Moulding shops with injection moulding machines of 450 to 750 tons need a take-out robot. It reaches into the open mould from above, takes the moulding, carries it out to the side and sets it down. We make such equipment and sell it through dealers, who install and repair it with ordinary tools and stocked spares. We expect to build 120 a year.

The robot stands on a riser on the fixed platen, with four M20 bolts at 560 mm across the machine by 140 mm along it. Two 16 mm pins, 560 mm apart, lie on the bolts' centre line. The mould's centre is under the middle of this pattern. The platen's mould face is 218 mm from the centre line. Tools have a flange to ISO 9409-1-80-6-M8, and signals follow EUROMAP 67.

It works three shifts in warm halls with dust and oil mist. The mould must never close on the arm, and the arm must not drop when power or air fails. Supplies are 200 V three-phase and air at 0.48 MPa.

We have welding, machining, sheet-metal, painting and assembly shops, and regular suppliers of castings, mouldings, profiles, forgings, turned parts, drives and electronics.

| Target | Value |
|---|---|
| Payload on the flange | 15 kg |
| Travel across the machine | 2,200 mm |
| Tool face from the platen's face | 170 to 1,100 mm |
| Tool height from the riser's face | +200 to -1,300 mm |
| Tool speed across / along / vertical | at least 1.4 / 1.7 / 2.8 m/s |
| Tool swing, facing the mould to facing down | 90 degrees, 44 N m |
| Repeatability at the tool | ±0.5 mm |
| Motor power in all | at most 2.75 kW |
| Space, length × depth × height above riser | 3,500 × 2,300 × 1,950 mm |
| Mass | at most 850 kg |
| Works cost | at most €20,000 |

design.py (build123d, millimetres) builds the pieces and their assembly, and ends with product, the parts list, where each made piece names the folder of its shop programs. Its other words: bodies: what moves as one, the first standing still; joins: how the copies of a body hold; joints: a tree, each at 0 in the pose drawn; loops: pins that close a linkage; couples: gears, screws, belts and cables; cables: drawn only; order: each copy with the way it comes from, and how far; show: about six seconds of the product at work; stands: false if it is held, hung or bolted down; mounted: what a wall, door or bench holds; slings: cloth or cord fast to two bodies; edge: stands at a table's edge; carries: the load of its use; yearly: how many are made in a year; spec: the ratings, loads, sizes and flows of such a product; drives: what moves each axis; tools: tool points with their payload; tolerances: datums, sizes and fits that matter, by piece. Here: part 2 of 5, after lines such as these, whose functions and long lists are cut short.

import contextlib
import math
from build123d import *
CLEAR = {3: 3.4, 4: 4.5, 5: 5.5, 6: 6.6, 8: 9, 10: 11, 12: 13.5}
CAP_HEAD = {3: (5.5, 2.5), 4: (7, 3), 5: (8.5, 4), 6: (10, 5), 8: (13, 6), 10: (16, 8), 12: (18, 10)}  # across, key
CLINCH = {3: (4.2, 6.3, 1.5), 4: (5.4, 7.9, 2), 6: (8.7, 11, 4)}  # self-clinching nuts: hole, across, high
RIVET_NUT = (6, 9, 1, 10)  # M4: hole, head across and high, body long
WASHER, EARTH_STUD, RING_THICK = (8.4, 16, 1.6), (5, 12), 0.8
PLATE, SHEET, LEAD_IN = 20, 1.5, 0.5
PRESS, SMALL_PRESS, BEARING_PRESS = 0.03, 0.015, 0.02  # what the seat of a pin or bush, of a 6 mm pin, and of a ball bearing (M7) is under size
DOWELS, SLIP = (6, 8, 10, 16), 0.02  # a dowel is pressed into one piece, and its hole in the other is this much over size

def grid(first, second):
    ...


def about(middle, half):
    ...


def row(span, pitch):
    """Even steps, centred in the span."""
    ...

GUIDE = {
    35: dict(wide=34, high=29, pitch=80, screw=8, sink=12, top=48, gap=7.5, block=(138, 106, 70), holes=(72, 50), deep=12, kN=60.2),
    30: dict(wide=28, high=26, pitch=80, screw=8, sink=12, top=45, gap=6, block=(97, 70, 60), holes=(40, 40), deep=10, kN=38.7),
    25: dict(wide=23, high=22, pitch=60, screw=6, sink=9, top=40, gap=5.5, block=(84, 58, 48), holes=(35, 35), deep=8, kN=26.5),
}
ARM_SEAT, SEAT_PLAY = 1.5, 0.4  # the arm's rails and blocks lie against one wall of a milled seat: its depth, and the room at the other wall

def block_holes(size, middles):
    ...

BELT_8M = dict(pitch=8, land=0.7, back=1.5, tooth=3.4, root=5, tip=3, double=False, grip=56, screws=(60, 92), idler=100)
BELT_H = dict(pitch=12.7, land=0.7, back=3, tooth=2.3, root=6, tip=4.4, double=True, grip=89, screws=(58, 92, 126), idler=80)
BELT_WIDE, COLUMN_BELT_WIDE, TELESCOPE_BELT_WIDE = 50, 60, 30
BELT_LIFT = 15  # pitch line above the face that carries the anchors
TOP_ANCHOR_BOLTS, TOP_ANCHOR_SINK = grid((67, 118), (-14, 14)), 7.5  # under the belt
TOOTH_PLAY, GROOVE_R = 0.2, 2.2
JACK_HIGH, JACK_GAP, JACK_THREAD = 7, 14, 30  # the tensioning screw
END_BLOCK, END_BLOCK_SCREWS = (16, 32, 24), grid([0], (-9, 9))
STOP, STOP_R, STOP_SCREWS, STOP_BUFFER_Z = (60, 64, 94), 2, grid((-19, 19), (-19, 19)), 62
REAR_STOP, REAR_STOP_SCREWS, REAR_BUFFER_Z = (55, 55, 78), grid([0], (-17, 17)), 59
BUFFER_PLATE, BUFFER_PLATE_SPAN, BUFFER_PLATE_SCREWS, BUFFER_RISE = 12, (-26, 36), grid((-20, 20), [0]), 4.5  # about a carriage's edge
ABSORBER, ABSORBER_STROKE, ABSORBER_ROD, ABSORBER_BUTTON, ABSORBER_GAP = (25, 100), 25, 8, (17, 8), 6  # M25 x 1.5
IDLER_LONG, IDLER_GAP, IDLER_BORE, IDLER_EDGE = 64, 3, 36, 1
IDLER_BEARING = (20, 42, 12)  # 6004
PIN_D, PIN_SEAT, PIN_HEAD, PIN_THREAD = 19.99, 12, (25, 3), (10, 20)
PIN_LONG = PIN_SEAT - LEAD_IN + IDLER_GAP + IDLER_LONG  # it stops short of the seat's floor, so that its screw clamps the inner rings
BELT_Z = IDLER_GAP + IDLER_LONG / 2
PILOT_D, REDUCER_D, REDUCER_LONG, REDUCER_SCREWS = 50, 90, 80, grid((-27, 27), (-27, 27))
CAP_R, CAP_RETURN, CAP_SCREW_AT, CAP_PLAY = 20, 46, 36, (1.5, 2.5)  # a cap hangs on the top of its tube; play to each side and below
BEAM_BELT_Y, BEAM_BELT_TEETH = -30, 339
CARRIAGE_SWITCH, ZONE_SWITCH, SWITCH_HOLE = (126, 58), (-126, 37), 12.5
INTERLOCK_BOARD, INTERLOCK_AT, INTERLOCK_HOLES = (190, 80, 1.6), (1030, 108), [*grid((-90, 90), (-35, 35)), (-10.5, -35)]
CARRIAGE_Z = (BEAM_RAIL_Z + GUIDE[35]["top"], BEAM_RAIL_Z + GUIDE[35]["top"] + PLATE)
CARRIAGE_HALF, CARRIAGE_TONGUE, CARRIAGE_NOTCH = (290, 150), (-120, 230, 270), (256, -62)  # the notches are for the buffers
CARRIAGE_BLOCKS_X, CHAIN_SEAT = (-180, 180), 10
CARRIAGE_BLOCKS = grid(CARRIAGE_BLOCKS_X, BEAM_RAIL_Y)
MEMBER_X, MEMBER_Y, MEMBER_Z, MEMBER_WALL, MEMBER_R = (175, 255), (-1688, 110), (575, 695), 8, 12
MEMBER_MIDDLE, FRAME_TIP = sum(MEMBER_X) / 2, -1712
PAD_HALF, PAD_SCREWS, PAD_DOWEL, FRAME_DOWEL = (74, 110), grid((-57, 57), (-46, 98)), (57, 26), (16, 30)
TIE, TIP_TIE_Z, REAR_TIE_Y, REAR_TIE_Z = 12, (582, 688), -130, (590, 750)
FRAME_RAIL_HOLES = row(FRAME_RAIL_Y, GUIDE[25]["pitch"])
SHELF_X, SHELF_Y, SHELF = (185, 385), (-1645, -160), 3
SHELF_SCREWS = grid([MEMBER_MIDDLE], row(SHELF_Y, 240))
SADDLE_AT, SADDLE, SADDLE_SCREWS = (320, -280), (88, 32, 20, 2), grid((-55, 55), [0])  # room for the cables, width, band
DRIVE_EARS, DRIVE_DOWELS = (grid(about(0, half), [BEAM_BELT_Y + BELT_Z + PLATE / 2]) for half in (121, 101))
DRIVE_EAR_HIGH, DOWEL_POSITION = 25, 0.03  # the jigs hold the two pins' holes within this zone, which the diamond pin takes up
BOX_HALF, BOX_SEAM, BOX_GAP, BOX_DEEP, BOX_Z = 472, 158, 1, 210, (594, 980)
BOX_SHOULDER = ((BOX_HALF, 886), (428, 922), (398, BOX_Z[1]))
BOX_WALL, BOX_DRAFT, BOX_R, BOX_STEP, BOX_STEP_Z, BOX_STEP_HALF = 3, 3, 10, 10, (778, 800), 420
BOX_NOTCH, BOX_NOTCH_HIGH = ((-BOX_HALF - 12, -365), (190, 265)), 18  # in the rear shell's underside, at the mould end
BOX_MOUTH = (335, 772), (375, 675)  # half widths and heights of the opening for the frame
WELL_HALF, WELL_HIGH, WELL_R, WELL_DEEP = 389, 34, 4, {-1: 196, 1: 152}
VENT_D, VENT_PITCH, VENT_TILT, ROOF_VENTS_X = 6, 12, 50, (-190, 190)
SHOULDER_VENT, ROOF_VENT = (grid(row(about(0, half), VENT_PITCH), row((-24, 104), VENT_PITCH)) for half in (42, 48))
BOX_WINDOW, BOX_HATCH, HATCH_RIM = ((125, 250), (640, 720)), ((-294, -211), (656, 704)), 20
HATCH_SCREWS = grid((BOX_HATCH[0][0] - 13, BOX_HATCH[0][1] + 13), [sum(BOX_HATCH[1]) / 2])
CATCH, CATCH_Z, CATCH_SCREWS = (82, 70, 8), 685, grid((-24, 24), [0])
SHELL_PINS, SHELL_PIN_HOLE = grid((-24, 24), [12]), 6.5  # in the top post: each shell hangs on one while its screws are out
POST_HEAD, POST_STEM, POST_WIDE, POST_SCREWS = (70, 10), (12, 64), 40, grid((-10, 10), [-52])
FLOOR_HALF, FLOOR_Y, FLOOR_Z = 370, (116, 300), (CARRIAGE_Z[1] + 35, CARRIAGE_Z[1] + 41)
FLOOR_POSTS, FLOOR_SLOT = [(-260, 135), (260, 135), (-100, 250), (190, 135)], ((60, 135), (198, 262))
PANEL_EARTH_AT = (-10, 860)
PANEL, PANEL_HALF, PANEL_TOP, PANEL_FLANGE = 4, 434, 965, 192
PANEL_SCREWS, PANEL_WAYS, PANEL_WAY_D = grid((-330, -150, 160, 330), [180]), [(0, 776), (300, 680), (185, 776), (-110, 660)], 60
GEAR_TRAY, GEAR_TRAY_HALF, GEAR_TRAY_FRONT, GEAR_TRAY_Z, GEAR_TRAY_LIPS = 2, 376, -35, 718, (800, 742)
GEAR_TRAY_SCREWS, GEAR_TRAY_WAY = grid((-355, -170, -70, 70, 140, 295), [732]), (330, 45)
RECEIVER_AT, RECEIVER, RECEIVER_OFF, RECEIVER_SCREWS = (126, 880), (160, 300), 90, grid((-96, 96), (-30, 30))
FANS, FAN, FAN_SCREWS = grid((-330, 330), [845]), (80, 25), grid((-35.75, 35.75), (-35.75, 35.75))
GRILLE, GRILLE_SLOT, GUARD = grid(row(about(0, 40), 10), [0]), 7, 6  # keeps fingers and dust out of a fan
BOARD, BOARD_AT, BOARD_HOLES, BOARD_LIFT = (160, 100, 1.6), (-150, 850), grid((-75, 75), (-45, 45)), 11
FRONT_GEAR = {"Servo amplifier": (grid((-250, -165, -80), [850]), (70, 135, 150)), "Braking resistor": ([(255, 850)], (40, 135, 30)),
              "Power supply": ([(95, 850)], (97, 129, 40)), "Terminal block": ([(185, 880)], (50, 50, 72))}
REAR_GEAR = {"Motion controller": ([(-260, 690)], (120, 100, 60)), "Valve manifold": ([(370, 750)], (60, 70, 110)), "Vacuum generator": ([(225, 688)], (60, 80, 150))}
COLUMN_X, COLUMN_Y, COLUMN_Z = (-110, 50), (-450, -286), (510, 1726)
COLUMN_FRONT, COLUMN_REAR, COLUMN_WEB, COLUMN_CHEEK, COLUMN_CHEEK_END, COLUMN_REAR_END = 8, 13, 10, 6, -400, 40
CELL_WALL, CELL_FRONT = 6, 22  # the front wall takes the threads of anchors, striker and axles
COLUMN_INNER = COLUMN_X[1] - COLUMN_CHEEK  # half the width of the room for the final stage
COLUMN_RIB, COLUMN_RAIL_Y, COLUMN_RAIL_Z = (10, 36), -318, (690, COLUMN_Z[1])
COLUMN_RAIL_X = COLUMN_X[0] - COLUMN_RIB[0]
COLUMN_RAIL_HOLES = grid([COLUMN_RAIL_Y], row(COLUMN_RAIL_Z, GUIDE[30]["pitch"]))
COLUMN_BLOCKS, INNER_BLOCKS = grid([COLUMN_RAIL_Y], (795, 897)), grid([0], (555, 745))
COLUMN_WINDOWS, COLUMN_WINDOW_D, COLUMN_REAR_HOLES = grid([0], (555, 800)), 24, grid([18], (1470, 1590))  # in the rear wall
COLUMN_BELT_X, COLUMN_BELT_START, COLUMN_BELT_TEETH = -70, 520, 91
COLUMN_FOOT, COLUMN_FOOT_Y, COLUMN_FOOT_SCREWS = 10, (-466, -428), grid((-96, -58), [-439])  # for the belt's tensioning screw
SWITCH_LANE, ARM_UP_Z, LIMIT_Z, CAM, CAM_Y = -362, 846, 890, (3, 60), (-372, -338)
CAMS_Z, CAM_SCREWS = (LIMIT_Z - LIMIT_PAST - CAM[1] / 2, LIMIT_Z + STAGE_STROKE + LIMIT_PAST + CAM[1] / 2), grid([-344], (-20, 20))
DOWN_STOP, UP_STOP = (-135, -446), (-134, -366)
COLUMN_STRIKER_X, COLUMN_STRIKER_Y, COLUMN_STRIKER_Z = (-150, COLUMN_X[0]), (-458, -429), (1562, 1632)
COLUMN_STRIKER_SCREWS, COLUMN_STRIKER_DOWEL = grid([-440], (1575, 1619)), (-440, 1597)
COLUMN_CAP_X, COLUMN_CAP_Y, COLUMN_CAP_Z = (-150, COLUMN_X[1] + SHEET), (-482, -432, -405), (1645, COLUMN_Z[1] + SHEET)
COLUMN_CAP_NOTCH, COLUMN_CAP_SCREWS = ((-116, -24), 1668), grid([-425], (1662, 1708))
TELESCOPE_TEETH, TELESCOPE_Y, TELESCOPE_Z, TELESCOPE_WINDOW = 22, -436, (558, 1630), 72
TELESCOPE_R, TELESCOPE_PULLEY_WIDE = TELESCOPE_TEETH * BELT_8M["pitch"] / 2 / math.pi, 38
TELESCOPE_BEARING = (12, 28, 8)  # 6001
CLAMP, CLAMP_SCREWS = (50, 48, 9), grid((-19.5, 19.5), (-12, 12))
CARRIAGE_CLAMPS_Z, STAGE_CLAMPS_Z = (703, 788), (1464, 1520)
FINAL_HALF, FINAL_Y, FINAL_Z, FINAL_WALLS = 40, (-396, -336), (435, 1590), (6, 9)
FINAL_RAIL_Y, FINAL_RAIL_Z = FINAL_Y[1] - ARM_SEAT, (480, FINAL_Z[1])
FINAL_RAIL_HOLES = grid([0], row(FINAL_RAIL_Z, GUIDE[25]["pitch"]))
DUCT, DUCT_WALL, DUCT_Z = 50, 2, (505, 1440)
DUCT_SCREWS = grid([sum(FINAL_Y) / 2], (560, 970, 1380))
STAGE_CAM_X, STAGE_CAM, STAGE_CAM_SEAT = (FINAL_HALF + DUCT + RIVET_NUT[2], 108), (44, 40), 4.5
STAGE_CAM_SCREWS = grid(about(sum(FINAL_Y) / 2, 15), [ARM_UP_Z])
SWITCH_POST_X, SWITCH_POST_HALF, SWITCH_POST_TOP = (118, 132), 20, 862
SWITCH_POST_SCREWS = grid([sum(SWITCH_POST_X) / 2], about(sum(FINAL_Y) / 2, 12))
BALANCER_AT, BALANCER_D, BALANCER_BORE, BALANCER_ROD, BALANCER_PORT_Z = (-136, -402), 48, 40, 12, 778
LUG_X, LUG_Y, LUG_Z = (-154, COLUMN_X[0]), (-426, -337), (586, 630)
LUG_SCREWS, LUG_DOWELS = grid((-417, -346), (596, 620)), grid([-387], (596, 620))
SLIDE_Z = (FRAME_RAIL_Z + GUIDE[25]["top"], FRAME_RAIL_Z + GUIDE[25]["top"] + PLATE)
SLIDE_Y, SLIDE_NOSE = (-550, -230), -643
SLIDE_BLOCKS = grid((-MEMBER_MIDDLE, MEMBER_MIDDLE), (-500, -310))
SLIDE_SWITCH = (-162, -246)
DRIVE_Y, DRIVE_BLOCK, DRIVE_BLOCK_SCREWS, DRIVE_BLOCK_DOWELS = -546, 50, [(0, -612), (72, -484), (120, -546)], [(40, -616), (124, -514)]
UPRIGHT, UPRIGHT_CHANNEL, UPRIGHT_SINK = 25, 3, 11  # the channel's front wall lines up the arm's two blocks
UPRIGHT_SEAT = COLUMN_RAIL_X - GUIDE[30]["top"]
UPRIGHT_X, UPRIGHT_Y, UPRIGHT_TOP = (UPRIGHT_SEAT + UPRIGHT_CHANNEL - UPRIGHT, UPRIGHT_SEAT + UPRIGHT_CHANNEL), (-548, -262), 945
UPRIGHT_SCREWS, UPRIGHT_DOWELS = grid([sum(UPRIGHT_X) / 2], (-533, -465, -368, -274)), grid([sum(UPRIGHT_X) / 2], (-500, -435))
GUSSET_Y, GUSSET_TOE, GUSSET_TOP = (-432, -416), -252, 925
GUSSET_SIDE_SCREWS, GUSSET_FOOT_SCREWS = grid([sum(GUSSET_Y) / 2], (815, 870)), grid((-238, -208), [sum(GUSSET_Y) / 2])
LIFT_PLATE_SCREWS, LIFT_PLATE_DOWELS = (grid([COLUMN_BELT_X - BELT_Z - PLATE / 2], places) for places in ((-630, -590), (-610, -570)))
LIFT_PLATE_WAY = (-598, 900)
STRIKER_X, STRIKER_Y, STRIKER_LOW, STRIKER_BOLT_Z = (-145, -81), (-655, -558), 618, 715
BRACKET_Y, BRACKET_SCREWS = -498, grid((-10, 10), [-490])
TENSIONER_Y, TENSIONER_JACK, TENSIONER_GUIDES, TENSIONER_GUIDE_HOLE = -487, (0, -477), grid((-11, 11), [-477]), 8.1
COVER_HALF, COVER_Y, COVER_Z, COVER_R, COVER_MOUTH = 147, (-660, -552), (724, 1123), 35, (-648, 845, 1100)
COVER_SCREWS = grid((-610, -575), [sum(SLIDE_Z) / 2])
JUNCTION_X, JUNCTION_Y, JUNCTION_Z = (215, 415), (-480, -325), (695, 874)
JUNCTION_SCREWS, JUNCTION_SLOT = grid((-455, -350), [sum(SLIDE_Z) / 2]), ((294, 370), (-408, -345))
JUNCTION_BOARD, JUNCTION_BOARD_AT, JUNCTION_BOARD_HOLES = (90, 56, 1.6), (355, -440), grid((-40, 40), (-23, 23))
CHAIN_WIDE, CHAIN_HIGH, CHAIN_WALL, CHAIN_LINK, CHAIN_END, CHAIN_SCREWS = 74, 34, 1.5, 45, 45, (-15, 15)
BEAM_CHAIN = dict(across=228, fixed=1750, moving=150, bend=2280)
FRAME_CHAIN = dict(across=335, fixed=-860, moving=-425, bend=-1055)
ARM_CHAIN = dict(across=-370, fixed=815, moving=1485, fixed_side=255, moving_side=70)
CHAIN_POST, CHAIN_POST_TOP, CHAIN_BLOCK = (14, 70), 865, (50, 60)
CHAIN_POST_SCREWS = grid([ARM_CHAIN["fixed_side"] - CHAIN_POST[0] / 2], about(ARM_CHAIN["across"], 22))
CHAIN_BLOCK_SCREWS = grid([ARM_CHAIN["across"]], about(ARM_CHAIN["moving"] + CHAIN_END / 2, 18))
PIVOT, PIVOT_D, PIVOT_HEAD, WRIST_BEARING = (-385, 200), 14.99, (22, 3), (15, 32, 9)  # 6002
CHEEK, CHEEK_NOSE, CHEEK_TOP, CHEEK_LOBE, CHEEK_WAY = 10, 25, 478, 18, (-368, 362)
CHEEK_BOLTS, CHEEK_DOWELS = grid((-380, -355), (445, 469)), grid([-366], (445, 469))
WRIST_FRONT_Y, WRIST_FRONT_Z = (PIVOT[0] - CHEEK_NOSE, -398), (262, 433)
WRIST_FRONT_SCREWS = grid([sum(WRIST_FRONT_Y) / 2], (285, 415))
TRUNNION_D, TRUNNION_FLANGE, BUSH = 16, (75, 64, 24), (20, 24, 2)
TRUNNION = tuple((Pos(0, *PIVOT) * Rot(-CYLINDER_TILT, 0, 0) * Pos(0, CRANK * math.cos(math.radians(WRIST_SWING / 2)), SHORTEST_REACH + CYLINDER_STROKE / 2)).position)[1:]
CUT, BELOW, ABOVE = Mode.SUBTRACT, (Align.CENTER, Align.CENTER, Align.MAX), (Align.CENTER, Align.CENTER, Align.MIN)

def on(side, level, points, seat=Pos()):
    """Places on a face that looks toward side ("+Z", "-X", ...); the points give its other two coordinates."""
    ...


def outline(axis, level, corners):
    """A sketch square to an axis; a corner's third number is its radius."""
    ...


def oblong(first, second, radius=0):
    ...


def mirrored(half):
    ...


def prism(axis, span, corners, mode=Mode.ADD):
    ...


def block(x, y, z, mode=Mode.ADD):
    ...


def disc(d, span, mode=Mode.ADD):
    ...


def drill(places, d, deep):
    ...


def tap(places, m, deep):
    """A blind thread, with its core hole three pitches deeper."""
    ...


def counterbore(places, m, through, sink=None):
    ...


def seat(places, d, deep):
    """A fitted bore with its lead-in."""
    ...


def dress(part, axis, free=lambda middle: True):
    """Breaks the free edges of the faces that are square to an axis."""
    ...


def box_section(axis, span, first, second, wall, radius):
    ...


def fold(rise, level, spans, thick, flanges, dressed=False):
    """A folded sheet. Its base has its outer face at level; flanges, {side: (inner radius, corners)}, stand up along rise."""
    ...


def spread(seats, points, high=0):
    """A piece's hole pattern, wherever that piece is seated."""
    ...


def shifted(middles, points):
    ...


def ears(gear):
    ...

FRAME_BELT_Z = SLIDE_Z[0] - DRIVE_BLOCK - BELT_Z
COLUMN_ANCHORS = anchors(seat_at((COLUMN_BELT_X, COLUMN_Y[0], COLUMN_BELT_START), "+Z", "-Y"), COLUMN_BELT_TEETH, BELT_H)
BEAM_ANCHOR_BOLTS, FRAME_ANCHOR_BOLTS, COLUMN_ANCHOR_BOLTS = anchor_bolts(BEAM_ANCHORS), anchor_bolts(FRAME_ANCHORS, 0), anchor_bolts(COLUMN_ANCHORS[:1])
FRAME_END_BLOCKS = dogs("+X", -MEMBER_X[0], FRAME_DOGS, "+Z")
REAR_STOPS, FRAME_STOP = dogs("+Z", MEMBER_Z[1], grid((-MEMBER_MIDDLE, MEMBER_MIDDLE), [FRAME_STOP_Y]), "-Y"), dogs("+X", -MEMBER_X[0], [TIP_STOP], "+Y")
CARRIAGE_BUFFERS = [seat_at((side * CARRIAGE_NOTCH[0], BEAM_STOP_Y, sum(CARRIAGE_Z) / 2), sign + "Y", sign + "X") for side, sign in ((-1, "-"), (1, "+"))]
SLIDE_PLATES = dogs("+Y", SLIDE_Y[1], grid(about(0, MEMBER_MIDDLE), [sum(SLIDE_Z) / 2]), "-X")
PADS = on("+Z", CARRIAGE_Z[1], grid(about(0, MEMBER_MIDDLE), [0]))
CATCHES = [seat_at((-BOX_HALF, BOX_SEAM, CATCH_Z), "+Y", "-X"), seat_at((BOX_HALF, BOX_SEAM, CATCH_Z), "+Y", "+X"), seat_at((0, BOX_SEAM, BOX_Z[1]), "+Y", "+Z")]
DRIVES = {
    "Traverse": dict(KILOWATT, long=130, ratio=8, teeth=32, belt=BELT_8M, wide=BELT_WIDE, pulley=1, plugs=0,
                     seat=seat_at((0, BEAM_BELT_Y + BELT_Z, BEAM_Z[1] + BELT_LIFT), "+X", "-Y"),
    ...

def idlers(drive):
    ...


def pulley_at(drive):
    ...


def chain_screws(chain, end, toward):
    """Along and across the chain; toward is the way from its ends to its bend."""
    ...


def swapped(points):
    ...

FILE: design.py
# ================================================================ drive heads
def idler_roller(d):
    bore, wide = IDLER_BEARING[1:]
    with BuildPart() as roller:
        disc(d, (0, IDLER_LONG))
        chamfer(roller.edges().filter_by(GeomType.CIRCLE), IDLER_EDGE)
        disc(IDLER_BORE, (0, IDLER_LONG), CUT)
        seat(on("+Z", IDLER_LONG, [(0, 0)]) + on("-Z", 0, [(0, 0)]), bore - BEARING_PRESS, wide)
    return roller.part


def make_idler():
    return idler_roller(BELT_8M["idler"])


def make_column_idler():
    return idler_roller(BELT_H["idler"])


def headed_pin(d, long, head, m, deep):
    with BuildPart() as pin:
        disc(d, (0, long))
        disc(head[0], (long, long + head[1]))
        rims = pin.edges().filter_by(GeomType.CIRCLE).group_by(Axis.Z)
        chamfer(rims[0] + rims[-1], LEAD_IN)
        tap(on("-Z", 0, [(0, 0)]), m, deep)
    return pin.part


def make_idler_pin():
    return headed_pin(PIN_D, PIN_LONG, PIN_HEAD, *PIN_THREAD)


def drive_holes(drive):
    """The seats of reducer and idler pins, which all three drive plates have."""
    seat(on("-Z", -PLATE, [pulley_at(drive)], drive["seat"]), PILOT_D, PLATE)
    counterbore(on("+Z", 0, shifted([pulley_at(drive)], REDUCER_SCREWS), drive["seat"]), 6, PLATE)
    seat(on("+Z", 0, idlers(drive), drive["seat"]), IDLER_BEARING[0], PIN_SEAT)
    drill(on("+Z", 0, idlers(drive), drive["seat"]), CLEAR[10], PLATE)


# ================================================================ traverse carriage and crosswise frame
CHAIN_POCKET = oblong((BEAM_CHAIN["moving"] - 12, CARRIAGE_TONGUE[1] + 14), (BEAM_CHAIN["across"] - CHAIN_WIDE / 2 - 2, CARRIAGE_TONGUE[2] + 14), 10)
CHAIN_SEAT_Z = CARRIAGE_Z[1] - CHAIN_SEAT


def make_traverse_carriage():
    (x, y), (left, right, rear), (end, notch), top = CARRIAGE_HALF, CARRIAGE_TONGUE, CARRIAGE_NOTCH, CARRIAGE_Z[1]
    with BuildPart() as plate:
        prism("Z", CARRIAGE_Z, [(-end, -y, 8), (end, -y, 8), (end, notch, 2), (x, notch, 8), (x, y, 8), (right, y, 12), (right, rear, 8), (left, rear, 8), (left, y, 12),
                                (-x, y, 8), (-x, notch, 8), (-end, notch, 2)])
        prism("Z", CARRIAGE_Z, mirrored([(118, -69, 4), (118, 5, 2), (88, 5), (88, 44, 10)]), CUT)  # for the idlers and their plate
        prism("Z", (CHAIN_SEAT_Z, top), CHAIN_POCKET, CUT)
        counterbore(on("+Z", top, block_holes(35, CARRIAGE_BLOCKS)), 8, PLATE)
        drill(spread(PADS, PAD_SCREWS), 12, PLATE)
        drill(on("+Z", top, [CARRIAGE_SWITCH, ZONE_SWITCH]), SWITCH_HOLE, PLATE)
        drill(spread(PADS, [PAD_DOWEL]), FRAME_DOWEL[0] - PRESS, PLATE)
        drill(on("+Z", top, DRIVE_DOWELS), 8 - PRESS, PLATE)
        drill(on("+Z", top, DRIVE_EARS), 10, PLATE)
        drill(on("+Z", top, FLOOR_POSTS), 8, PLATE)
        drill(on("+Z", top, chain_screws(BEAM_CHAIN, "moving", 1)), 6, PLATE)
        tap(spread(CARRIAGE_BUFFERS, BUFFER_PLATE_SCREWS), 6, 17)
    return plate.part


def make_traverse_drive_plate():
    drive, foot, y = DRIVES["Traverse"], CARRIAGE_Z[1], BEAM_BELT_Y + BELT_Z
    with BuildPart() as plate:
        prism("Y", (y, y + PLATE), mirrored([(79, foot - 30, 10), (79, foot, 8.5), (134, foot), (134, foot + DRIVE_EAR_HIGH, 3), (84, foot + DRIVE_EAR_HIGH, 9), (52, foot + 150, 10)]))
        drive_holes(drive)
        drill(on("-Z", foot, DRIVE_EARS), CLEAR[10], DRIVE_EAR_HIGH)
        drill(on("-Z", foot, DRIVE_DOWELS), 8 + SLIP, DRIVE_EAR_HIGH)
    return plate.part


def member(side):
    middle = side * MEMBER_MIDDLE
    box_section("Y", MEMBER_Y, about(middle, (MEMBER_X[1] - MEMBER_X[0]) / 2), MEMBER_Z, MEMBER_WALL, MEMBER_R)
    drill(on("+Z", MEMBER_Z[1], grid([middle], FRAME_RAIL_HOLES)), 6, MEMBER_WALL)
    drill(spread([REAR_STOPS[side > 0]], REAR_STOP_SCREWS), 8, MEMBER_WALL)
    drill(on("+Z", MEMBER_Z[1], [(middle, FRAME_TIP + CAP_SCREW_AT)]), 5, MEMBER_WALL)


def make_left_member():
    with BuildPart() as tube:
        member(-1)
        drill(spread(FRAME_STOP, STOP_SCREWS), 10, MEMBER_WALL)
        drill(spread(FRAME_END_BLOCKS, END_BLOCK_SCREWS), 6, MEMBER_WALL)
    return tube.part


def make_right_member():
    with BuildPart() as tube:
        member(1)
        drill(FRAME_ANCHOR_BOLTS, 8, MEMBER_WALL)
        drill(on("-Z", MEMBER_Z[0], SHELF_SCREWS), 6, MEMBER_WALL)
    return tube.part


def make_member_pad():
    (x, y), high, tongue = PAD_HALF, MEMBER_Z[0] - CARRIAGE_Z[1], CARRIAGE_NOTCH[0] - MEMBER_MIDDLE
    with BuildPart() as pad:
        prism("Z", (0, high), mirrored([(tongue, -y, 6), (tongue, CARRIAGE_NOTCH[1], 2), (x, CARRIAGE_NOTCH[1], 6), (x, y, 6)]))
        drill(on("+Z", high, PAD_SCREWS), CLEAR[12], high)
        seat(on("+Z", high, [PAD_DOWEL]), FRAME_DOWEL[0], high)
    return pad.part


def make_tip_tie():
    with BuildPart() as tie:
        block(about(0, MEMBER_X[0]), (0, TIE), TIP_TIE_Z)
    return tie.part


def make_rear_tie():
    with BuildPart() as tie:
        prism("Y", (0, TIE), mirrored([(MEMBER_X[0], REAR_TIE_Z[0]), (MEMBER_X[0], REAR_TIE_Z[1], 6)]))
        drill(on("+Y", TIE, [(MEMBER_X[0] - JACK_HIGH, FRAME_BELT_Z)]), CLEAR[6], TIE)
    return tie.part


SHELF_NUTS = swapped(chain_screws(FRAME_CHAIN, "fixed", -1)) + shifted([SADDLE_AT], SADDLE_SCREWS)


def make_shelf():
    with BuildPart() as shelf:
        prism("Z", (MEMBER_Z[0] - SHELF, MEMBER_Z[0]), oblong(SHELF_X, SHELF_Y, 4))
        drill(on("+Z", MEMBER_Z[0], SHELF_SCREWS), CLEAR[6], SHELF)
        drill(on("+Z", MEMBER_Z[0], SHELF_NUTS), CLINCH[6][0], SHELF)
    return shelf.part


# ================================================================ control box
def make_box_floor():
    thick = FLOOR_Z[1] - FLOOR_Z[0]
    with BuildPart() as floor:
        prism("Z", FLOOR_Z, oblong(about(0, FLOOR_HALF), FLOOR_Y, 6))
        prism("Z", FLOOR_Z, oblong(*FLOOR_SLOT, 12), CUT)
        drill(on("+Z", FLOOR_Z[1], FLOOR_POSTS), CLEAR[8], thick)
        drill(on("+Z", FLOOR_Z[1], PANEL_SCREWS), 6, thick)
    return floor.part


def post_screws(level):
    return [place for catch in CATCHES for place in on("-X", level, POST_SCREWS, catch)]


def grille(axis, span, middles):
    """Slots within a fan's throat."""
    for a, b in middles:
        for x, _ in GRILLE:
            prism(axis, span, oblong(about(a + x, GRILLE_SLOT / 2), about(b, int(math.sqrt((FAN[0] / 2 - 2) ** 2 - x ** 2))), 3), CUT)


def make_box_panel():
    low, rear = FLOOR_Z[1], BOX_SEAM + PANEL
    with BuildPart() as panel:
        fold("+Y", BOX_SEAM, {"X": about(0, PANEL_HALF), "Z": (low, PANEL_TOP)}, PANEL, {"-Z": (PANEL, oblong(about(0, PANEL_HALF), (BOX_SEAM, PANEL_FLANGE)))})
        for side in (-1, 1):
            prism("Y", (BOX_SEAM, rear), [(side * PANEL_HALF, PANEL_TOP - 68), (side * PANEL_HALF, PANEL_TOP), (side * (PANEL_HALF - 40), PANEL_TOP)], CUT)
            block((side * FLOOR_HALF, side * PANEL_HALF), (BOX_SEAM, PANEL_FLANGE), (low, low + 12), CUT)  # a shell is lifted off its pin
        prism("Y", (BOX_SEAM, PANEL_FLANGE), oblong(about(0, 58), (low - 10, GEAR_TRAY_Z - 2), 8), CUT)  # for the traverse motor
        prism("Y", (BOX_SEAM, rear), oblong(about(0, POST_WIDE / 2 + 3), about(PANEL_TOP, 9), 2), CUT)  # for the top post's head
        grille("Y", (BOX_SEAM, rear), FANS)
        drill(on("+Y", rear, [PANEL_EARTH_AT]), EARTH_STUD[0], PANEL)
        drill(on("+Y", rear, PANEL_WAYS), PANEL_WAY_D, PANEL)
        drill(on("+Y", rear, ears(FRONT_GEAR) + ears(REAR_GEAR) + shifted(FANS, FAN_SCREWS)), 4, PANEL)
        drill(on("+Y", rear, GEAR_TRAY_SCREWS), CLEAR[4], PANEL)
        drill(on("+Y", rear, shifted([RECEIVER_AT], RECEIVER_SCREWS)), CLEAR[6], PANEL)
        drill(on("+Y", rear, shifted([BOARD_AT], BOARD_HOLES)), 3, PANEL)
        drill(post_screws(0), CLEAR[5], PANEL)
        drill(on("-Z", low, PANEL_SCREWS), CLEAR[6], PANEL)
    return panel.part


def make_gear_tray():
    gap, low, front = GEAR_TRAY + 0.3, GEAR_TRAY_Z, GEAR_TRAY_FRONT
    roof = lambda y: round(BOX_Z[1] - 2 * BOX_WALL - (BOX_SEAM - y) * DRAFT)
    side = (GEAR_TRAY, [(BOX_SEAM, low), (BOX_SEAM, roof(BOX_SEAM)), (front - BOX_STEP, roof(front - BOX_STEP), 8), (front - BOX_STEP, BOX_STEP_Z[1] + 3), (front, BOX_STEP_Z[0] + 3), (front, low)])
    lips = [(GEAR_TRAY, oblong(about(0, GEAR_TRAY_HALF - gap), (low, top))) for top in GEAR_TRAY_LIPS]
    with BuildPart() as tray:
        fold("+Z", low, {"X": about(0, GEAR_TRAY_HALF), "Y": (front, BOX_SEAM)}, GEAR_TRAY, {"+X": side, "-X": side, "-Y": lips[0], "+Y": lips[1]})
        drill(on("-Z", low, [GEAR_TRAY_WAY]), PANEL_WAY_D, GEAR_TRAY)
        drill(on("+Y", BOX_SEAM, GEAR_TRAY_SCREWS), CLINCH[4][0], GEAR_TRAY)
        drill(on("+Y", BOX_SEAM, [(x, z) for x, z in ears(REAR_GEAR) if low < z < GEAR_TRAY_LIPS[1]]), CLEAR[5], GEAR_TRAY)  # clears a screw's tip
    return tray.part


def drafted(side, corners, deep, inset, skirt):
    """Reaches deep from the seam toward side, +1 or -1, and skirt the other way; all of it drawn in by inset."""
    rim = outline("Y", BOX_SEAM - side * skirt, corners).wire()
    with BuildPart() as body:
        extrude(Face(rim.offset_2d(-inset, kind=Kind.INTERSECTION) if inset else rim), amount=deep - inset + skirt, dir=(0, side, 0))
        draft(body.faces().filter_by(Axis.Y, reverse=True), Plane((0, BOX_SEAM, 0), z_dir=(0, side, 0)), BOX_DRAFT)
    return body.part


def shell_body(side, inset, skirt=0):
    """A shell as it is formed, with a well under it. The well is trimmed off, and leaves the floor's opening with a lip."""
    face, step, ramp = BOX_SEAM + side * (BOX_DEEP - inset), BOX_SEAM + side * (BOX_DEEP - BOX_STEP - inset), BOX_STEP_Z[1] - BOX_STEP_Z[0]
    low, half = (edge + inset * math.tan(math.atan2(BOX_STEP, ramp) / 2) for edge in (BOX_STEP_Z[0], BOX_STEP_HALF))
    off_the_seam = lambda part: [edge for edge in part.edges() if side * (edge.center().Y - BOX_SEAM) > 1]
    with BuildPart() as well:
        add(drafted(side, oblong(about(0, WELL_HALF), about(BOX_Z[0], WELL_HIGH)), WELL_DEEP[side], inset, skirt))
        fillet(off_the_seam(well), BOX_R - inset)
    with BuildPart() as recess:
        prism("X", about(0, BOX_HALF), [(face, low + ramp), (step, low), (step, BOX_Z[0]), (face, BOX_Z[0])])
        prism("Z", BOX_Z, mirrored([(half, step), (half + ramp, face)]), Mode.INTERSECT)
    with BuildPart() as body:
        add(drafted(side, mirrored([(BOX_HALF, BOX_Z[0]), *BOX_SHOULDER]), BOX_DEEP, inset, skirt))
        add(recess.part, mode=CUT)
        fillet(off_the_seam(body), BOX_R - inset)
        add(well.part)
        fillet([edge for edge in body.edges(Select.NEW) if edge in off_the_seam(body)], WELL_R + inset)
    return body.part


def shell(side):
    add(shell_body(side, 0))
    add(shell_body(side, BOX_WALL), mode=CUT)
    split(bisect_by=Plane.XY.offset(BOX_Z[0]))
    split(bisect_by=Plane((0, BOX_SEAM + side * BOX_GAP / 2, 0), z_dir=(0, side, 0)))
    drill(spread(CATCHES, CATCH_SCREWS), CLEAR[5], 3 * BOX_WALL)
    drill(spread(CATCHES[2:], SHELL_PINS), SHELL_PIN_HOLE, 3 * BOX_WALL)


MOUTH = [oblong(about(0, half), (BOX_Z[0] - 20, top), 6) for half, top in BOX_MOUTH]


def make_front_shell():
    with BuildPart() as cover:
        shell(-1)
        for opening in MOUTH:
            prism("Y", (BOX_SEAM - BOX_DEEP, BOX_SEAM), opening, CUT)
        shoulders = [Pos(side * BOX_SHOULDER[1][0], 0, BOX_SHOULDER[1][1]) * Rot(0, side * VENT_TILT, 0) for side in (-1, 1)]
        roofs = [Pos(x, 0, BOX_Z[1]) * Rot(-BOX_DRAFT, 0, 0) for x in ROOF_VENTS_X]
        drill(spread(shoulders, SHOULDER_VENT, 15) + spread(roofs, ROOF_VENT, 15), VENT_D, 35)
    return cover.part


def make_rear_shell():
    face = BOX_SEAM + BOX_DEEP - BOX_STEP
    with BuildPart() as cover:
        shell(1)
        for opening in (BOX_WINDOW, BOX_HATCH):
            prism("Y", (face - 2 * BOX_WALL, face), oblong(*opening, 6), CUT)
        prism("Z", (BOX_Z[0], BOX_Z[0] + BOX_NOTCH_HIGH), oblong(*BOX_NOTCH, 8), CUT)
        drill(on("+Y", face, HATCH_SCREWS), RIVET_NUT[0], 2 * BOX_WALL)
    return cover.part


def make_hatch():
    with BuildPart() as hatch:
        prism("Y", (0, SHEET), oblong(*[(a - HATCH_RIM, b + HATCH_RIM) for a, b in BOX_HATCH], 5))
        drill(on("+Y", SHEET, HATCH_SCREWS), CLEAR[4], SHEET)
    return hatch.part


DRAFT = math.tan(math.radians(BOX_DRAFT))


def make_catch_plate():
    half = CATCH[0] / 2
    with BuildPart() as plate:
        prism("Y", about(0, CATCH[1] / 2), [(0, 0), (half, -half * DRAFT), (half, CATCH[2], 4), (-half, CATCH[2], 4), (-half, -half * DRAFT)])
        drill(on("+Z", CATCH[2], CATCH_SCREWS), CLEAR[5], 2 * CATCH[2])
    return plate.part


def make_catch_post():
    half, ridge, back = POST_HEAD[0] / 2, -BOX_WALL, -BOX_WALL - POST_HEAD[1]
    with BuildPart() as post:
        prism("Y", about(0, POST_WIDE / 2), [(0, ridge), (-half, ridge - half * DRAFT), (-half, back), (PANEL, back, 9), (PANEL, -POST_STEM[1]),
                                             (PANEL + POST_STEM[0], -POST_STEM[1]), (PANEL + POST_STEM[0], back, 9), (half, back), (half, ridge - half * DRAFT)])
        drill(on("+Z", 0, CATCH_SCREWS), 5, 2 * POST_HEAD[1])
        drill(on("+Z", 0, SHELL_PINS), 6 - SMALL_PRESS, 2 * POST_HEAD[1])
        drill(on("-X", PANEL, POST_SCREWS), 5, POST_STEM[0])
    return post.part


def bare_board(size, holes):
    with BuildPart() as board:
        Box(*size, align=ABOVE)
        drill(on("+Z", size[2], holes), 3.2, size[2])
    return board.part


def make_control_board():
    return bare_board(BOARD, BOARD_HOLES)


def make_interlock_board():
    return bare_board(INTERLOCK_BOARD, INTERLOCK_HOLES)


def make_junction_board():
    return bare_board(JUNCTION_BOARD, JUNCTION_BOARD_HOLES)


# ================================================================ crosswise carriage
# the way through the carriage for column, chain, lower block and lower idler
SLIDE_OPENING = [(114, -468, 9), (114, -270, 9), (-140, -270, 9), (-140, -286), (-166, -286, 2), (-166, -350, 2), (-119, -350, 3), (-119, -376, 2), (-114, -376, 2),
                 (-114, -472, 6), (-142, -472, 9), (-142, -521, 6), (-128, -521, 2), (-128, -552, 12), (-26, -552, 9), (-26, -468)]
NOSE_HALF, WING = COVER_HALF - SHEET, (JUNCTION_X[1] - SHEET, *JUNCTION_Y)
CROSSWISE_SHAFT = (MEMBER_X[0] - BELT_LIFT - pulley_at(DRIVES["Crosswise"])[1], DRIVE_Y)
REDUCER_WAY = oblong(*[about(middle, REDUCER_D / 2 + 1) for middle in CROSSWISE_SHAFT], 25)


def make_crosswise_carriage():
    x, (front, rear), top = MEMBER_X[1], SLIDE_Y, SLIDE_Z[1]
    with BuildPart() as plate:
        prism("Z", SLIDE_Z, [(-x, rear, 8), (-x, front, 8), (-NOSE_HALF, front - 1, 0), (-NOSE_HALF, SLIDE_NOSE, 2), (NOSE_HALF, SLIDE_NOSE, 22), (NOSE_HALF, front - 1, 0),
                             (x, front, 8), (x, WING[1], 9), (WING[0], WING[1], 2), (WING[0], WING[2], 2), (x + 10, WING[2], 9), (x, rear, 8)])
        for opening in (SLIDE_OPENING, REDUCER_WAY, oblong(*JUNCTION_SLOT, 12)):
            prism("Z", SLIDE_Z, opening, CUT)
        counterbore(on("+Z", top, block_holes(25, SLIDE_BLOCKS)), 6, PLATE)
        drill(on("+Z", top, UPRIGHT_SCREWS + LIFT_PLATE_SCREWS + DRIVE_BLOCK_SCREWS), CLEAR[10], PLATE)
        drill(on("+Z", top, [*GUSSET_FOOT_SCREWS, TENSIONER_JACK]), CLEAR[8], PLATE)
        drill(on("+Z", top, CHAIN_POST_SCREWS + SWITCH_POST_SCREWS), CLEAR[6], PLATE)
        drill(on("+Z", top, UPRIGHT_DOWELS + LIFT_PLATE_DOWELS + DRIVE_BLOCK_DOWELS), 8 - PRESS, PLATE)
        drill(on("+Z", top, TENSIONER_GUIDES), TENSIONER_GUIDE_HOLE, PLATE)
        drill(on("+Z", top, BRACKET_SCREWS + swapped(chain_screws(FRAME_CHAIN, "moving", -1))), 6, PLATE)
        drill(on("+Z", top, [SLIDE_SWITCH]), SWITCH_HOLE, PLATE)
        drill(on("+Z", top, [BALANCER_AT]), 24, PLATE)  # M24 x 1.5
        drill(on("+Z", top, [DOWN_STOP]), ABSORBER[0], PLATE)
        tap(on("+Z", top, shifted([JUNCTION_BOARD_AT], JUNCTION_BOARD_HOLES)), 3, 10)
        tap(on("+X", NOSE_HALF, COVER_SCREWS) + on("-X", -NOSE_HALF, COVER_SCREWS) + on("+X", WING[0], JUNCTION_SCREWS), 5, 11)
        tap(spread(SLIDE_PLATES, BUFFER_PLATE_SCREWS), 6, 17)
    return plate.part


def make_crosswise_drive_plate():
    drive, top = DRIVES["Crosswise"], SLIDE_Z[0]
    with BuildPart() as plate:
        prism("Z", (top - DRIVE_BLOCK, top), [(-14, -632, 10), (136, -632, 10), (136, -460, 10), (56, -460, 10), (56, -495, 12), (-14, -495, 10)])
        prism("Z", (top - DRIVE_BLOCK + PLATE, top), REDUCER_WAY, CUT)
        drive_holes(drive)
        drill(on("-Z", -DRIVE_BLOCK, idlers(drive), drive["seat"]), CAP_HEAD[10][0] + 2, DRIVE_BLOCK - PLATE)
        tap(on("+Z", top, DRIVE_BLOCK_SCREWS), 10, 23)
        drill(on("+Z", top, DRIVE_BLOCK_DOWELS), 8 + SLIP, 13)
    return plate.part


def make_vertical_drive_plate():
    x, foot = COLUMN_BELT_X - BELT_Z, SLIDE_Z[1]
    with BuildPart() as plate:
        prism("X", (x - PLATE, x), [(-646, foot), (-532, foot, 9), (-532, 698, 10), (-486, 698, 10), (-486, 848, 10), (-545, 900, 20), (-545, 1086, 10), (-646, 1086, 10)])
        drive_holes(DRIVES["Vertical"])
        drill(on("+X", x, [LIFT_PLATE_WAY]), 30, PLATE)  # for the motor's cables
        tap(on("-Z", foot, LIFT_PLATE_SCREWS), 10, 23)
        drill(on("-Z", foot, LIFT_PLATE_DOWELS), 8 + SLIP, 13)
    return plate.part


def seat_across(middle, wide):
    """The wall on the minus side is the shoulder, against which a rail or block is pushed while its screws are tightened."""
    return middle - wide / 2, middle + wide / 2 + SEAT_PLAY


BLOCK_CHANNEL = oblong(seat_across(COLUMN_RAIL_Y, GUIDE[30]["block"][2]), (SLIDE_Z[1] - 14, UPRIGHT_TOP + 14), 11)

def make_upright():
    with BuildPart() as plate:
        prism("X", UPRIGHT_X, [(UPRIGHT_Y[0], SLIDE_Z[1]), (UPRIGHT_Y[1], SLIDE_Z[1]), (UPRIGHT_Y[1], UPRIGHT_TOP, 5), (UPRIGHT_Y[0], UPRIGHT_TOP, 5)])
        prism("X", (UPRIGHT_SEAT, UPRIGHT_X[1]), BLOCK_CHANNEL, CUT)
        counterbore(on("-X", UPRIGHT_X[0], block_holes(30, COLUMN_BLOCKS)), 8, UPRIGHT, UPRIGHT_SINK)
        counterbore(on("+X", UPRIGHT_X[1], GUSSET_SIDE_SCREWS), 8, UPRIGHT)
        drill(on("+X", UPRIGHT_X[1], [(SWITCH_LANE, LIMIT_Z)]), SWITCH_HOLE, UPRIGHT)
        drill(on("+X", UPRIGHT_X[1], [(BALANCER_AT[1], BALANCER_PORT_Z)]), 22, UPRIGHT)  # for the balancer's fitting
        tap(on("-Z", SLIDE_Z[1], UPRIGHT_SCREWS), 10, 18)
        drill(on("-Z", SLIDE_Z[1], UPRIGHT_DOWELS), 8 + SLIP, 13)
    return plate.part


def make_gusset():
    with BuildPart() as gusset:
        prism("Y", GUSSET_Y, [(GUSSET_TOE, SLIDE_Z[1]), (UPRIGHT_X[0], SLIDE_Z[1]), (UPRIGHT_X[0], GUSSET_TOP), (UPRIGHT_X[0] - 16, GUSSET_TOP, 3), (GUSSET_TOE, SLIDE_Z[1] + 30, 3)])
        tap(on("+X", UPRIGHT_X[0], GUSSET_SIDE_SCREWS), 8, 17)
        tap(on("-Z", SLIDE_Z[1], GUSSET_FOOT_SCREWS), 8, 18)
    return gusset.part


def make_striker():
    """It meets the buffer at the frame's tip. Its bolts and dowels go through the carriage into the vertical drive's plate."""
    (front, rear), top = STRIKER_Y, SLIDE_Z[0]
    with BuildPart() as wedge:
        prism("X", STRIKER_X, [(front, top), (front, STRIKER_LOW, 3), (front + 38, STRIKER_LOW, 8), (rear, STRIKER_BOLT_Z - 20, 8), (rear, top)])
        counterbore(on("-Z", STRIKER_LOW, LIFT_PLATE_SCREWS), 10, top - STRIKER_LOW, STRIKER_BOLT_Z - STRIKER_LOW)
        drill(on("+Z", top, LIFT_PLATE_DOWELS), 8 + SLIP, 13)
    return wedge.part


OUTER_RUN_Y, INNER_RUN_Y = about(TELESCOPE_Y, TELESCOPE_R)
TENSIONER_Z, BRACKET_TOP = about(CARRIAGE_CLAMPS_Z[0], CLAMP[1] / 2), CARRIAGE_CLAMPS_Z[1] + CLAMP[1] / 2


def make_belt_bracket():  # it holds the doubling belt's upper end
    with BuildPart() as bracket:
        prism("Z", (SLIDE_Z[1], BRACKET_TOP), oblong(about(0, CLAMP[0] / 2), (BRACKET_Y, OUTER_RUN_Y - BELT_8M["back"]), 1))
        drill(on("+Z", BRACKET_TOP, BRACKET_SCREWS), CLEAR[6], BRACKET_TOP - SLIDE_Z[1])
        drill(on("+Z", BRACKET_TOP, [TENSIONER_JACK]), CLEAR[8], BRACKET_TOP - SLIDE_Z[1])
        drill(on("-Y", BRACKET_Y, shifted([(0, CARRIAGE_CLAMPS_Z[1])], CLAMP_SCREWS)), CLEAR[5], OUTER_RUN_Y - BRACKET_Y)
    return bracket.part


def make_belt_tensioner():
    """It holds the doubling belt's lower end, and is drawn up on two guide pins by a screw whose head is on top of the bracket."""
    with BuildPart() as slider:
        prism("Z", TENSIONER_Z, oblong(about(0, CLAMP[0] / 2), (TENSIONER_Y, OUTER_RUN_Y - BELT_8M["back"]), 1))
        drill(on("+Z", TENSIONER_Z[1], [TENSIONER_JACK]), 8, CLAMP[1])
        drill(on("+Z", TENSIONER_Z[1], TENSIONER_GUIDES), 8 - PRESS, CLAMP[1])
        drill(on("-Y", TENSIONER_Y, shifted([(0, CARRIAGE_CLAMPS_Z[0])], CLAMP_SCREWS)), CLEAR[5], OUTER_RUN_Y - TENSIONER_Y)
    return slider.part


CLAMP_GROOVES = [oblong(about(0, TELESCOPE_BELT_WIDE / 2 + 0.8), about(y, BELT_8M["root"] / 2 + TOOTH_PLAY), GROOVE_R) for y in row(about(0, CLAMP[1] / 2 + 6), BELT_8M["pitch"])]


def toothed_clamp():
    """Lies with its teeth up, on z = 0; the belt runs along y."""
    prism("Z", (-CLAMP[2], 0), oblong(about(0, CLAMP[0] / 2), about(0, CLAMP[1] / 2), 1))
    for groove in CLAMP_GROOVES:
        prism("Z", (-BELT_8M["tooth"] - TOOTH_PLAY, 0), groove, CUT)


def make_carriage_clamp():
    with BuildPart() as clamp:
        toothed_clamp()
        drill(on("+Z", 0, CLAMP_SCREWS), 5, CLAMP[2])
    return clamp.part


def make_stage_clamp():
    with BuildPart() as clamp:
        toothed_clamp()
        drill(on("+Z", 0, CLAMP_SCREWS), CLEAR[5], CLAMP[2])
    return clamp.part


def make_drive_cover(dressed=True):
    (front, rear), (low, top), (lip, sill, head) = COVER_Y, COVER_Z, COVER_MOUTH
    side_top = top - SHEET - 0.3
    with BuildPart() as cover:
        fold("+Y", front, {"X": about(0, COVER_HALF), "Z": COVER_Z}, SHEET, {
            "+X": (COVER_R, oblong(COVER_Y, (low, side_top))),
            "-X": (SHEET, [(front, low), (rear, low), (rear, sill), (lip, sill, 4), (lip, head, 4), (rear, head), (rear, side_top), (front, side_top)]),
            "+Z": (SHEET, [(-COVER_HALF, front), (COVER_HALF, front, COVER_R + SHEET), (COVER_HALF, rear), (-COVER_HALF, rear)])}, dressed)
        drill(on("+X", COVER_HALF, COVER_SCREWS), CLEAR[5], 2 * COVER_HALF)
    return cover.part


def make_junction_cover():
    (left, right), (front, rear), (low, top) = JUNCTION_X, JUNCTION_Y, JUNCTION_Z
    with BuildPart() as cover:
        wall = (SHEET, oblong((left, right - SHEET - 0.3), (SLIDE_Z[1], top)))
        fold("-Z", top, {"X": JUNCTION_X, "Y": JUNCTION_Y}, SHEET, {"+X": (SHEET, oblong(JUNCTION_Y, JUNCTION_Z)), "-Y": wall, "+Y": wall})
        prism("Z", (top - SHEET, top), oblong((left - 10, ARM_CHAIN["fixed_side"] + CHAIN_HIGH + 3), about(ARM_CHAIN["across"], CHAIN_WIDE / 2 + 1), 1), CUT)
        drill(on("+X", right, JUNCTION_SCREWS), CLEAR[5], SHEET)
    return cover.part


def make_chain_post():
    x = ARM_CHAIN["fixed_side"]
    with BuildPart() as post:
        prism("X", (x - CHAIN_POST[0], x), oblong(about(ARM_CHAIN["across"], CHAIN_POST[1] / 2), (SLIDE_Z[1], CHAIN_POST_TOP), 1))
        drill(on("+X", x, swapped(chain_screws(ARM_CHAIN, "fixed", 1))), 6, CHAIN_POST[0])
        tap(on("-Z", SLIDE_Z[1], CHAIN_POST_SCREWS), 6, 18)
    return post.part


def make_switch_post():
    middle = sum(FINAL_Y) / 2
    with BuildPart() as post:
        prism("X", SWITCH_POST_X, oblong(about(middle, SWITCH_POST_HALF), (SLIDE_Z[1], SWITCH_POST_TOP), 1))
        drill(on("+X", SWITCH_POST_X[1], [(middle, ARM_UP_Z)]), SWITCH_HOLE, SWITCH_POST_X[1] - SWITCH_POST_X[0])
        tap(on("-Z", SLIDE_Z[1], SWITCH_POST_SCREWS), 6, 18)
    return post.part


# ================================================================ arm
def column_section():
    """The middle stage's extrusion: a closed cell, and a channel that opens toward +x round the final stage."""
    (left, right), (front, rear), rib = COLUMN_X, COLUMN_Y, about(COLUMN_RAIL_Y, COLUMN_RIB[1] / 2)
    outer = [(left, front), (right, front), (right, COLUMN_CHEEK_END), (COLUMN_INNER, COLUMN_CHEEK_END), (COLUMN_INNER, front + COLUMN_FRONT),
             (-COLUMN_INNER, front + COLUMN_FRONT), (-COLUMN_INNER, rear - COLUMN_REAR), (COLUMN_REAR_END, rear - COLUMN_REAR), (COLUMN_REAR_END, rear),
             (left, rear), (left, rib[1]), (COLUMN_RAIL_X - ARM_SEAT, rib[1]), (COLUMN_RAIL_X - ARM_SEAT, rib[0]), (left, rib[0])]
    return outer, [c[:2] for c in oblong((left + COLUMN_WEB, -COLUMN_INNER - CELL_WALL), (front + CELL_FRONT, rear - CELL_WALL))]


STAGE_CLAMP_SCREWS = shifted(grid([0], STAGE_CLAMPS_Z), CLAMP_SCREWS)
PULLEY_WINDOWS = [oblong(about(0, COLUMN_INNER), about(z, TELESCOPE_WINDOW / 2), 7) for z in TELESCOPE_Z]
COLUMN_GROOVE = oblong(seat_across(COLUMN_RAIL_Y, GUIDE[30]["wide"]), (COLUMN_RAIL_Z[0] - 14, COLUMN_Z[1] + 14), 11)
INNER_SEAT_Y, INNER_SEAT_X = FINAL_RAIL_Y + GUIDE[25]["top"], -GUIDE[25]["block"][2] / 2
INNER_SEAT = oblong((INNER_SEAT_Y - 26, INNER_SEAT_Y), (COLUMN_Z[0] - 14, INNER_BLOCKS[1][1] + 56), 11)
CAM_HOLES = shifted(grid([0], CAMS_Z), CAM_SCREWS)


def make_middle_stage(dressed=True):
    outer, cell = column_section()
    with BuildPart() as stage:
        prism("Z", COLUMN_Z, outer)
        prism("Z", COLUMN_Z, cell, CUT)
        if dressed:  # the sawn ends
            dress(stage, "Z")
        for window in PULLEY_WINDOWS:
            prism("Y", (COLUMN_Y[0], COLUMN_Y[0] + COLUMN_FRONT), window, CUT)
        prism("X", (COLUMN_RAIL_X - ARM_SEAT, COLUMN_RAIL_X), COLUMN_GROOVE, CUT)
        prism("X", (INNER_SEAT_X, COLUMN_REAR_END), INNER_SEAT, CUT)
        drill(on("-X", COLUMN_RAIL_X, COLUMN_RAIL_HOLES), 8, COLUMN_RIB[0] + COLUMN_WEB)
        drill(COLUMN_ANCHOR_BOLTS + spread(COLUMN_ANCHORS[1:], TOP_ANCHOR_BOLTS), 8, CELL_FRONT)
        drill(on("-X", COLUMN_X[0], LUG_SCREWS), 8, COLUMN_WEB)
        drill(on("-X", COLUMN_X[0], LUG_DOWELS), 8 - PRESS, COLUMN_WEB)
        drill(on("-X", COLUMN_X[0], CAM_HOLES), 4, COLUMN_WEB)
        tap(on("-X", COLUMN_X[0], COLUMN_STRIKER_SCREWS), 8, 18)
        drill(on("-X", COLUMN_X[0], [COLUMN_STRIKER_DOWEL]), 10 - PRESS, 17)
        tap(on("-Z", COLUMN_Z[0], COLUMN_FOOT_SCREWS), 6, 13)
        drill(on("+Y", COLUMN_Y[1], block_holes(25, INNER_BLOCKS)), CLEAR[6], COLUMN_REAR)
        drill(on("+Y", COLUMN_Y[1], COLUMN_WINDOWS), COLUMN_WINDOW_D, COLUMN_REAR)
        drill(on("+Y", COLUMN_Y[1], COLUMN_REAR_HOLES), 11, COLUMN_REAR)
        drill(on("+X", COLUMN_X[1], COLUMN_CAP_SCREWS), 4, COLUMN_CHEEK)
        drill(on("+X", COLUMN_X[1], grid([TELESCOPE_Y], TELESCOPE_Z)), TELESCOPE_BEARING[0], COLUMN_CHEEK)
        tap(on("+X", -COLUMN_INNER, grid([TELESCOPE_Y], TELESCOPE_Z)), 10, 15)
    return stage.part


def make_column_foot():
    with BuildPart() as foot:
        prism("Z", (COLUMN_Z[0] - COLUMN_FOOT, COLUMN_Z[0]), oblong((COLUMN_X[0], -COLUMN_INNER), COLUMN_FOOT_Y, 3))
        drill(on("+Z", COLUMN_Z[0], [*COLUMN_FOOT_SCREWS, (COLUMN_BELT_X, COLUMN_Y[0] - JACK_HIGH)]), CLEAR[6], COLUMN_FOOT)
    return foot.part


def make_column_striker():
    long = COLUMN_STRIKER_X[1] - COLUMN_STRIKER_X[0]
    with BuildPart() as striker:
        prism("X", COLUMN_STRIKER_X, oblong(COLUMN_STRIKER_Y, COLUMN_STRIKER_Z, 1))
        counterbore(on("-X", COLUMN_STRIKER_X[0], COLUMN_STRIKER_SCREWS), 8, long, 10)
        drill(on("-X", COLUMN_STRIKER_X[0], [COLUMN_STRIKER_DOWEL]), 10 + SLIP, long)
    return striker.part


def make_switch_cam():
    with BuildPart() as cam:
        prism("X", (COLUMN_X[0] - CAM[0], COLUMN_X[0]), oblong(CAM_Y, about(0, CAM[1] / 2), 2))
        drill(on("+X", COLUMN_X[0], CAM_SCREWS), CLEAR[4], CAM[0])
    return cam.part


def make_stage_cam():
    """It lies on the heads of its two rivet nuts."""
    near, far = STAGE_CAM_X
    with BuildPart() as cam:
        prism("X", STAGE_CAM_X, oblong(about(sum(FINAL_Y) / 2, STAGE_CAM[0] / 2), about(ARM_UP_Z, STAGE_CAM[1] / 2), 2))
        drill(on("+X", far, STAGE_CAM_SCREWS), CLEAR[4], far - near)
        drill(on("+X", far, STAGE_CAM_SCREWS), 9, far - near - STAGE_CAM_SEAT)
    return cam.part


def make_column_cap():
    (front, short, long), (low, top), (left, right) = COLUMN_CAP_Y, COLUMN_CAP_Z, COLUMN_CAP_X
    with BuildPart() as cap:
        fold("+Y", front, {"X": COLUMN_CAP_X, "Z": COLUMN_CAP_Z}, SHEET, {
            "-X": (SHEET, oblong((front, short), (low, top - SHEET - 0.3))), "+X": (SHEET, oblong((front, long), (low, top - SHEET - 0.3))),
            "+Z": (SHEET, [(left, front), (right, front), (right, long), (COLUMN_X[0], long), (COLUMN_X[0], short, 3), (left, short)])})
        prism("Y", (front, front + SHEET), oblong(COLUMN_CAP_NOTCH[0], (low - 10, COLUMN_CAP_NOTCH[1]), 4), CUT)
        drill(on("+X", right, COLUMN_CAP_SCREWS), CLEAR[4], SHEET)
    return cap.part


def make_balancer_lug():
    long, high = LUG_X[1] - LUG_X[0], LUG_Z[1] - LUG_Z[0]
    with BuildPart() as lug:
        prism("Z", LUG_Z, oblong(LUG_X, LUG_Y, 2))
        drill(on("+Z", LUG_Z[1], [BALANCER_AT]), CLEAR[12], high)
        drill(on("+Z", LUG_Z[1], [UP_STOP]), ABSORBER[0], high)
        drill(on("+X", LUG_X[1], LUG_SCREWS), CLEAR[8], long)
        drill(on("+X", LUG_X[1], LUG_DOWELS), 8 + SLIP, long)
    return lug.part


def final_section():
    side, face = FINAL_WALLS
    return [[c[:2] for c in oblong(about(0, FINAL_HALF - a), (FINAL_Y[0] + b, FINAL_Y[1] - b))] for a, b in ((0, 0), (side, face))]


FINAL_GROOVE = oblong(seat_across(0, GUIDE[25]["wide"]), (FINAL_RAIL_Z[0] - 12, FINAL_Z[1] + 12), 9)
PORT_NOTCH = oblong(about(0, 12), (FINAL_Z[0] - 14, FINAL_Z[0] + 18), 5)  # for the wrist cylinder's upper flow control


def make_final_stage():
    outer, cell = final_section()
    with BuildPart() as stage:
        prism("Z", FINAL_Z, outer)
        prism("Z", FINAL_Z, cell, CUT)
        prism("Y", (FINAL_RAIL_Y, FINAL_Y[1]), FINAL_GROOVE, CUT)
        prism("Y", (FINAL_Y[1] - FINAL_WALLS[1], FINAL_Y[1]), PORT_NOTCH, CUT)
        drill(on("+Y", FINAL_Y[1], FINAL_RAIL_HOLES), 6, FINAL_WALLS[1])
        drill(on("-Y", FINAL_Y[0], STAGE_CLAMP_SCREWS), 5, FINAL_WALLS[1])
        drill(on("+X", FINAL_HALF, DUCT_SCREWS + CHAIN_BLOCK_SCREWS), 5, FINAL_WALLS[0])
        drill(on("+X", FINAL_HALF, CHEEK_BOLTS), CLEAR[6], 2 * FINAL_HALF)
        drill(on("+X", FINAL_HALF, CHEEK_DOWELS), 6 + SLIP, 2 * FINAL_HALF)
    return stage.part


PAD_CHANNEL = oblong(about(0, TELESCOPE_BELT_WIDE / 2 + 0.5), (STAGE_CLAMPS_Z[0] - CLAMP[1], STAGE_CLAMPS_Z[1] + CLAMP[1]), 9)  # for the belt's back


def make_clamp_pad():
    y = (INNER_RUN_Y - BELT_8M["land"], FINAL_Y[0])
    with BuildPart() as pad:
        prism("Y", y, oblong(about(0, CLAMP[0] / 2), (STAGE_CLAMPS_Z[0] - CLAMP[1] / 2, STAGE_CLAMPS_Z[1] + CLAMP[1] / 2), 2))
        prism("Y", (y[0], INNER_RUN_Y + BELT_8M["back"]), PAD_CHANNEL, CUT)
        drill(on("+Y", y[1], STAGE_CLAMP_SCREWS), CLEAR[5], y[1] - y[0])
    return pad.part


def make_cable_duct():
    with BuildPart() as duct:
        box_section("Z", DUCT_Z, (FINAL_HALF, FINAL_HALF + DUCT), about(sum(FINAL_Y) / 2, DUCT / 2), DUCT_WALL, 0)
        dress(duct, "Z")
        drill(on("-X", FINAL_HALF, DUCT_SCREWS), CLEAR[5], DUCT_WALL)
        drill(on("+X", FINAL_HALF + DUCT, DUCT_SCREWS), 11, DUCT_WALL)  # for screw and key
        drill(on("+X", FINAL_HALF + DUCT, STAGE_CAM_SCREWS), RIVET_NUT[0], DUCT_WALL)
    return duct.part


def make_chain_block():
    x, middle = ARM_CHAIN["moving_side"], ARM_CHAIN["moving"] + CHAIN_END / 2
    with BuildPart() as part:
        prism("X", (FINAL_HALF, x), oblong(about(ARM_CHAIN["across"], CHAIN_BLOCK[0] / 2), about(middle, CHAIN_BLOCK[1] / 2), 2))
        counterbore(on("+X", x, CHAIN_BLOCK_SCREWS), 5, x - FINAL_HALF)
        tap(on("+X", x, swapped(chain_screws(ARM_CHAIN, "moving", 1))), 6, 13)
    return part.part


# ================================================================ wrist
def make_wrist_cheek():
    (y, z), (front, rear) = PIVOT, about(PIVOT[0], CHEEK_NOSE)
    lobe, (under, over) = round(TRUNNION[0]) + CHEEK_LOBE, about(round(TRUNNION[1]), CHEEK_LOBE)
    with BuildPart() as cheek:
        prism("X", (0, CHEEK), [(front, z - CHEEK_NOSE, CHEEK_NOSE - 1), (rear, z - CHEEK_NOSE, CHEEK_NOSE - 1), (rear, 335, 20), (lobe, under, 12), (lobe, over, 12),
                                (FINAL_Y[1], CHEEK_TOP, 12), (FINAL_Y[0], CHEEK_TOP, 4), (front, WRIST_FRONT_Z[1], 12)])
        drill(on("+X", CHEEK, [PIVOT]), WRIST_BEARING[0], CHEEK)
        drill(on("+X", CHEEK, [TRUNNION]), BUSH[0] - PRESS, CHEEK)
        drill(on("+X", CHEEK, [CHEEK_WAY]), 22, CHEEK)  # for the cylinder's tubes
        drill(on("+X", CHEEK, CHEEK_BOLTS), CLEAR[6], CHEEK)
        drill(on("+X", CHEEK, CHEEK_DOWELS), 6 - SMALL_PRESS, CHEEK)
        drill(on("+X", CHEEK, WRIST_FRONT_SCREWS), CLEAR[5], CHEEK)
    return cheek.part
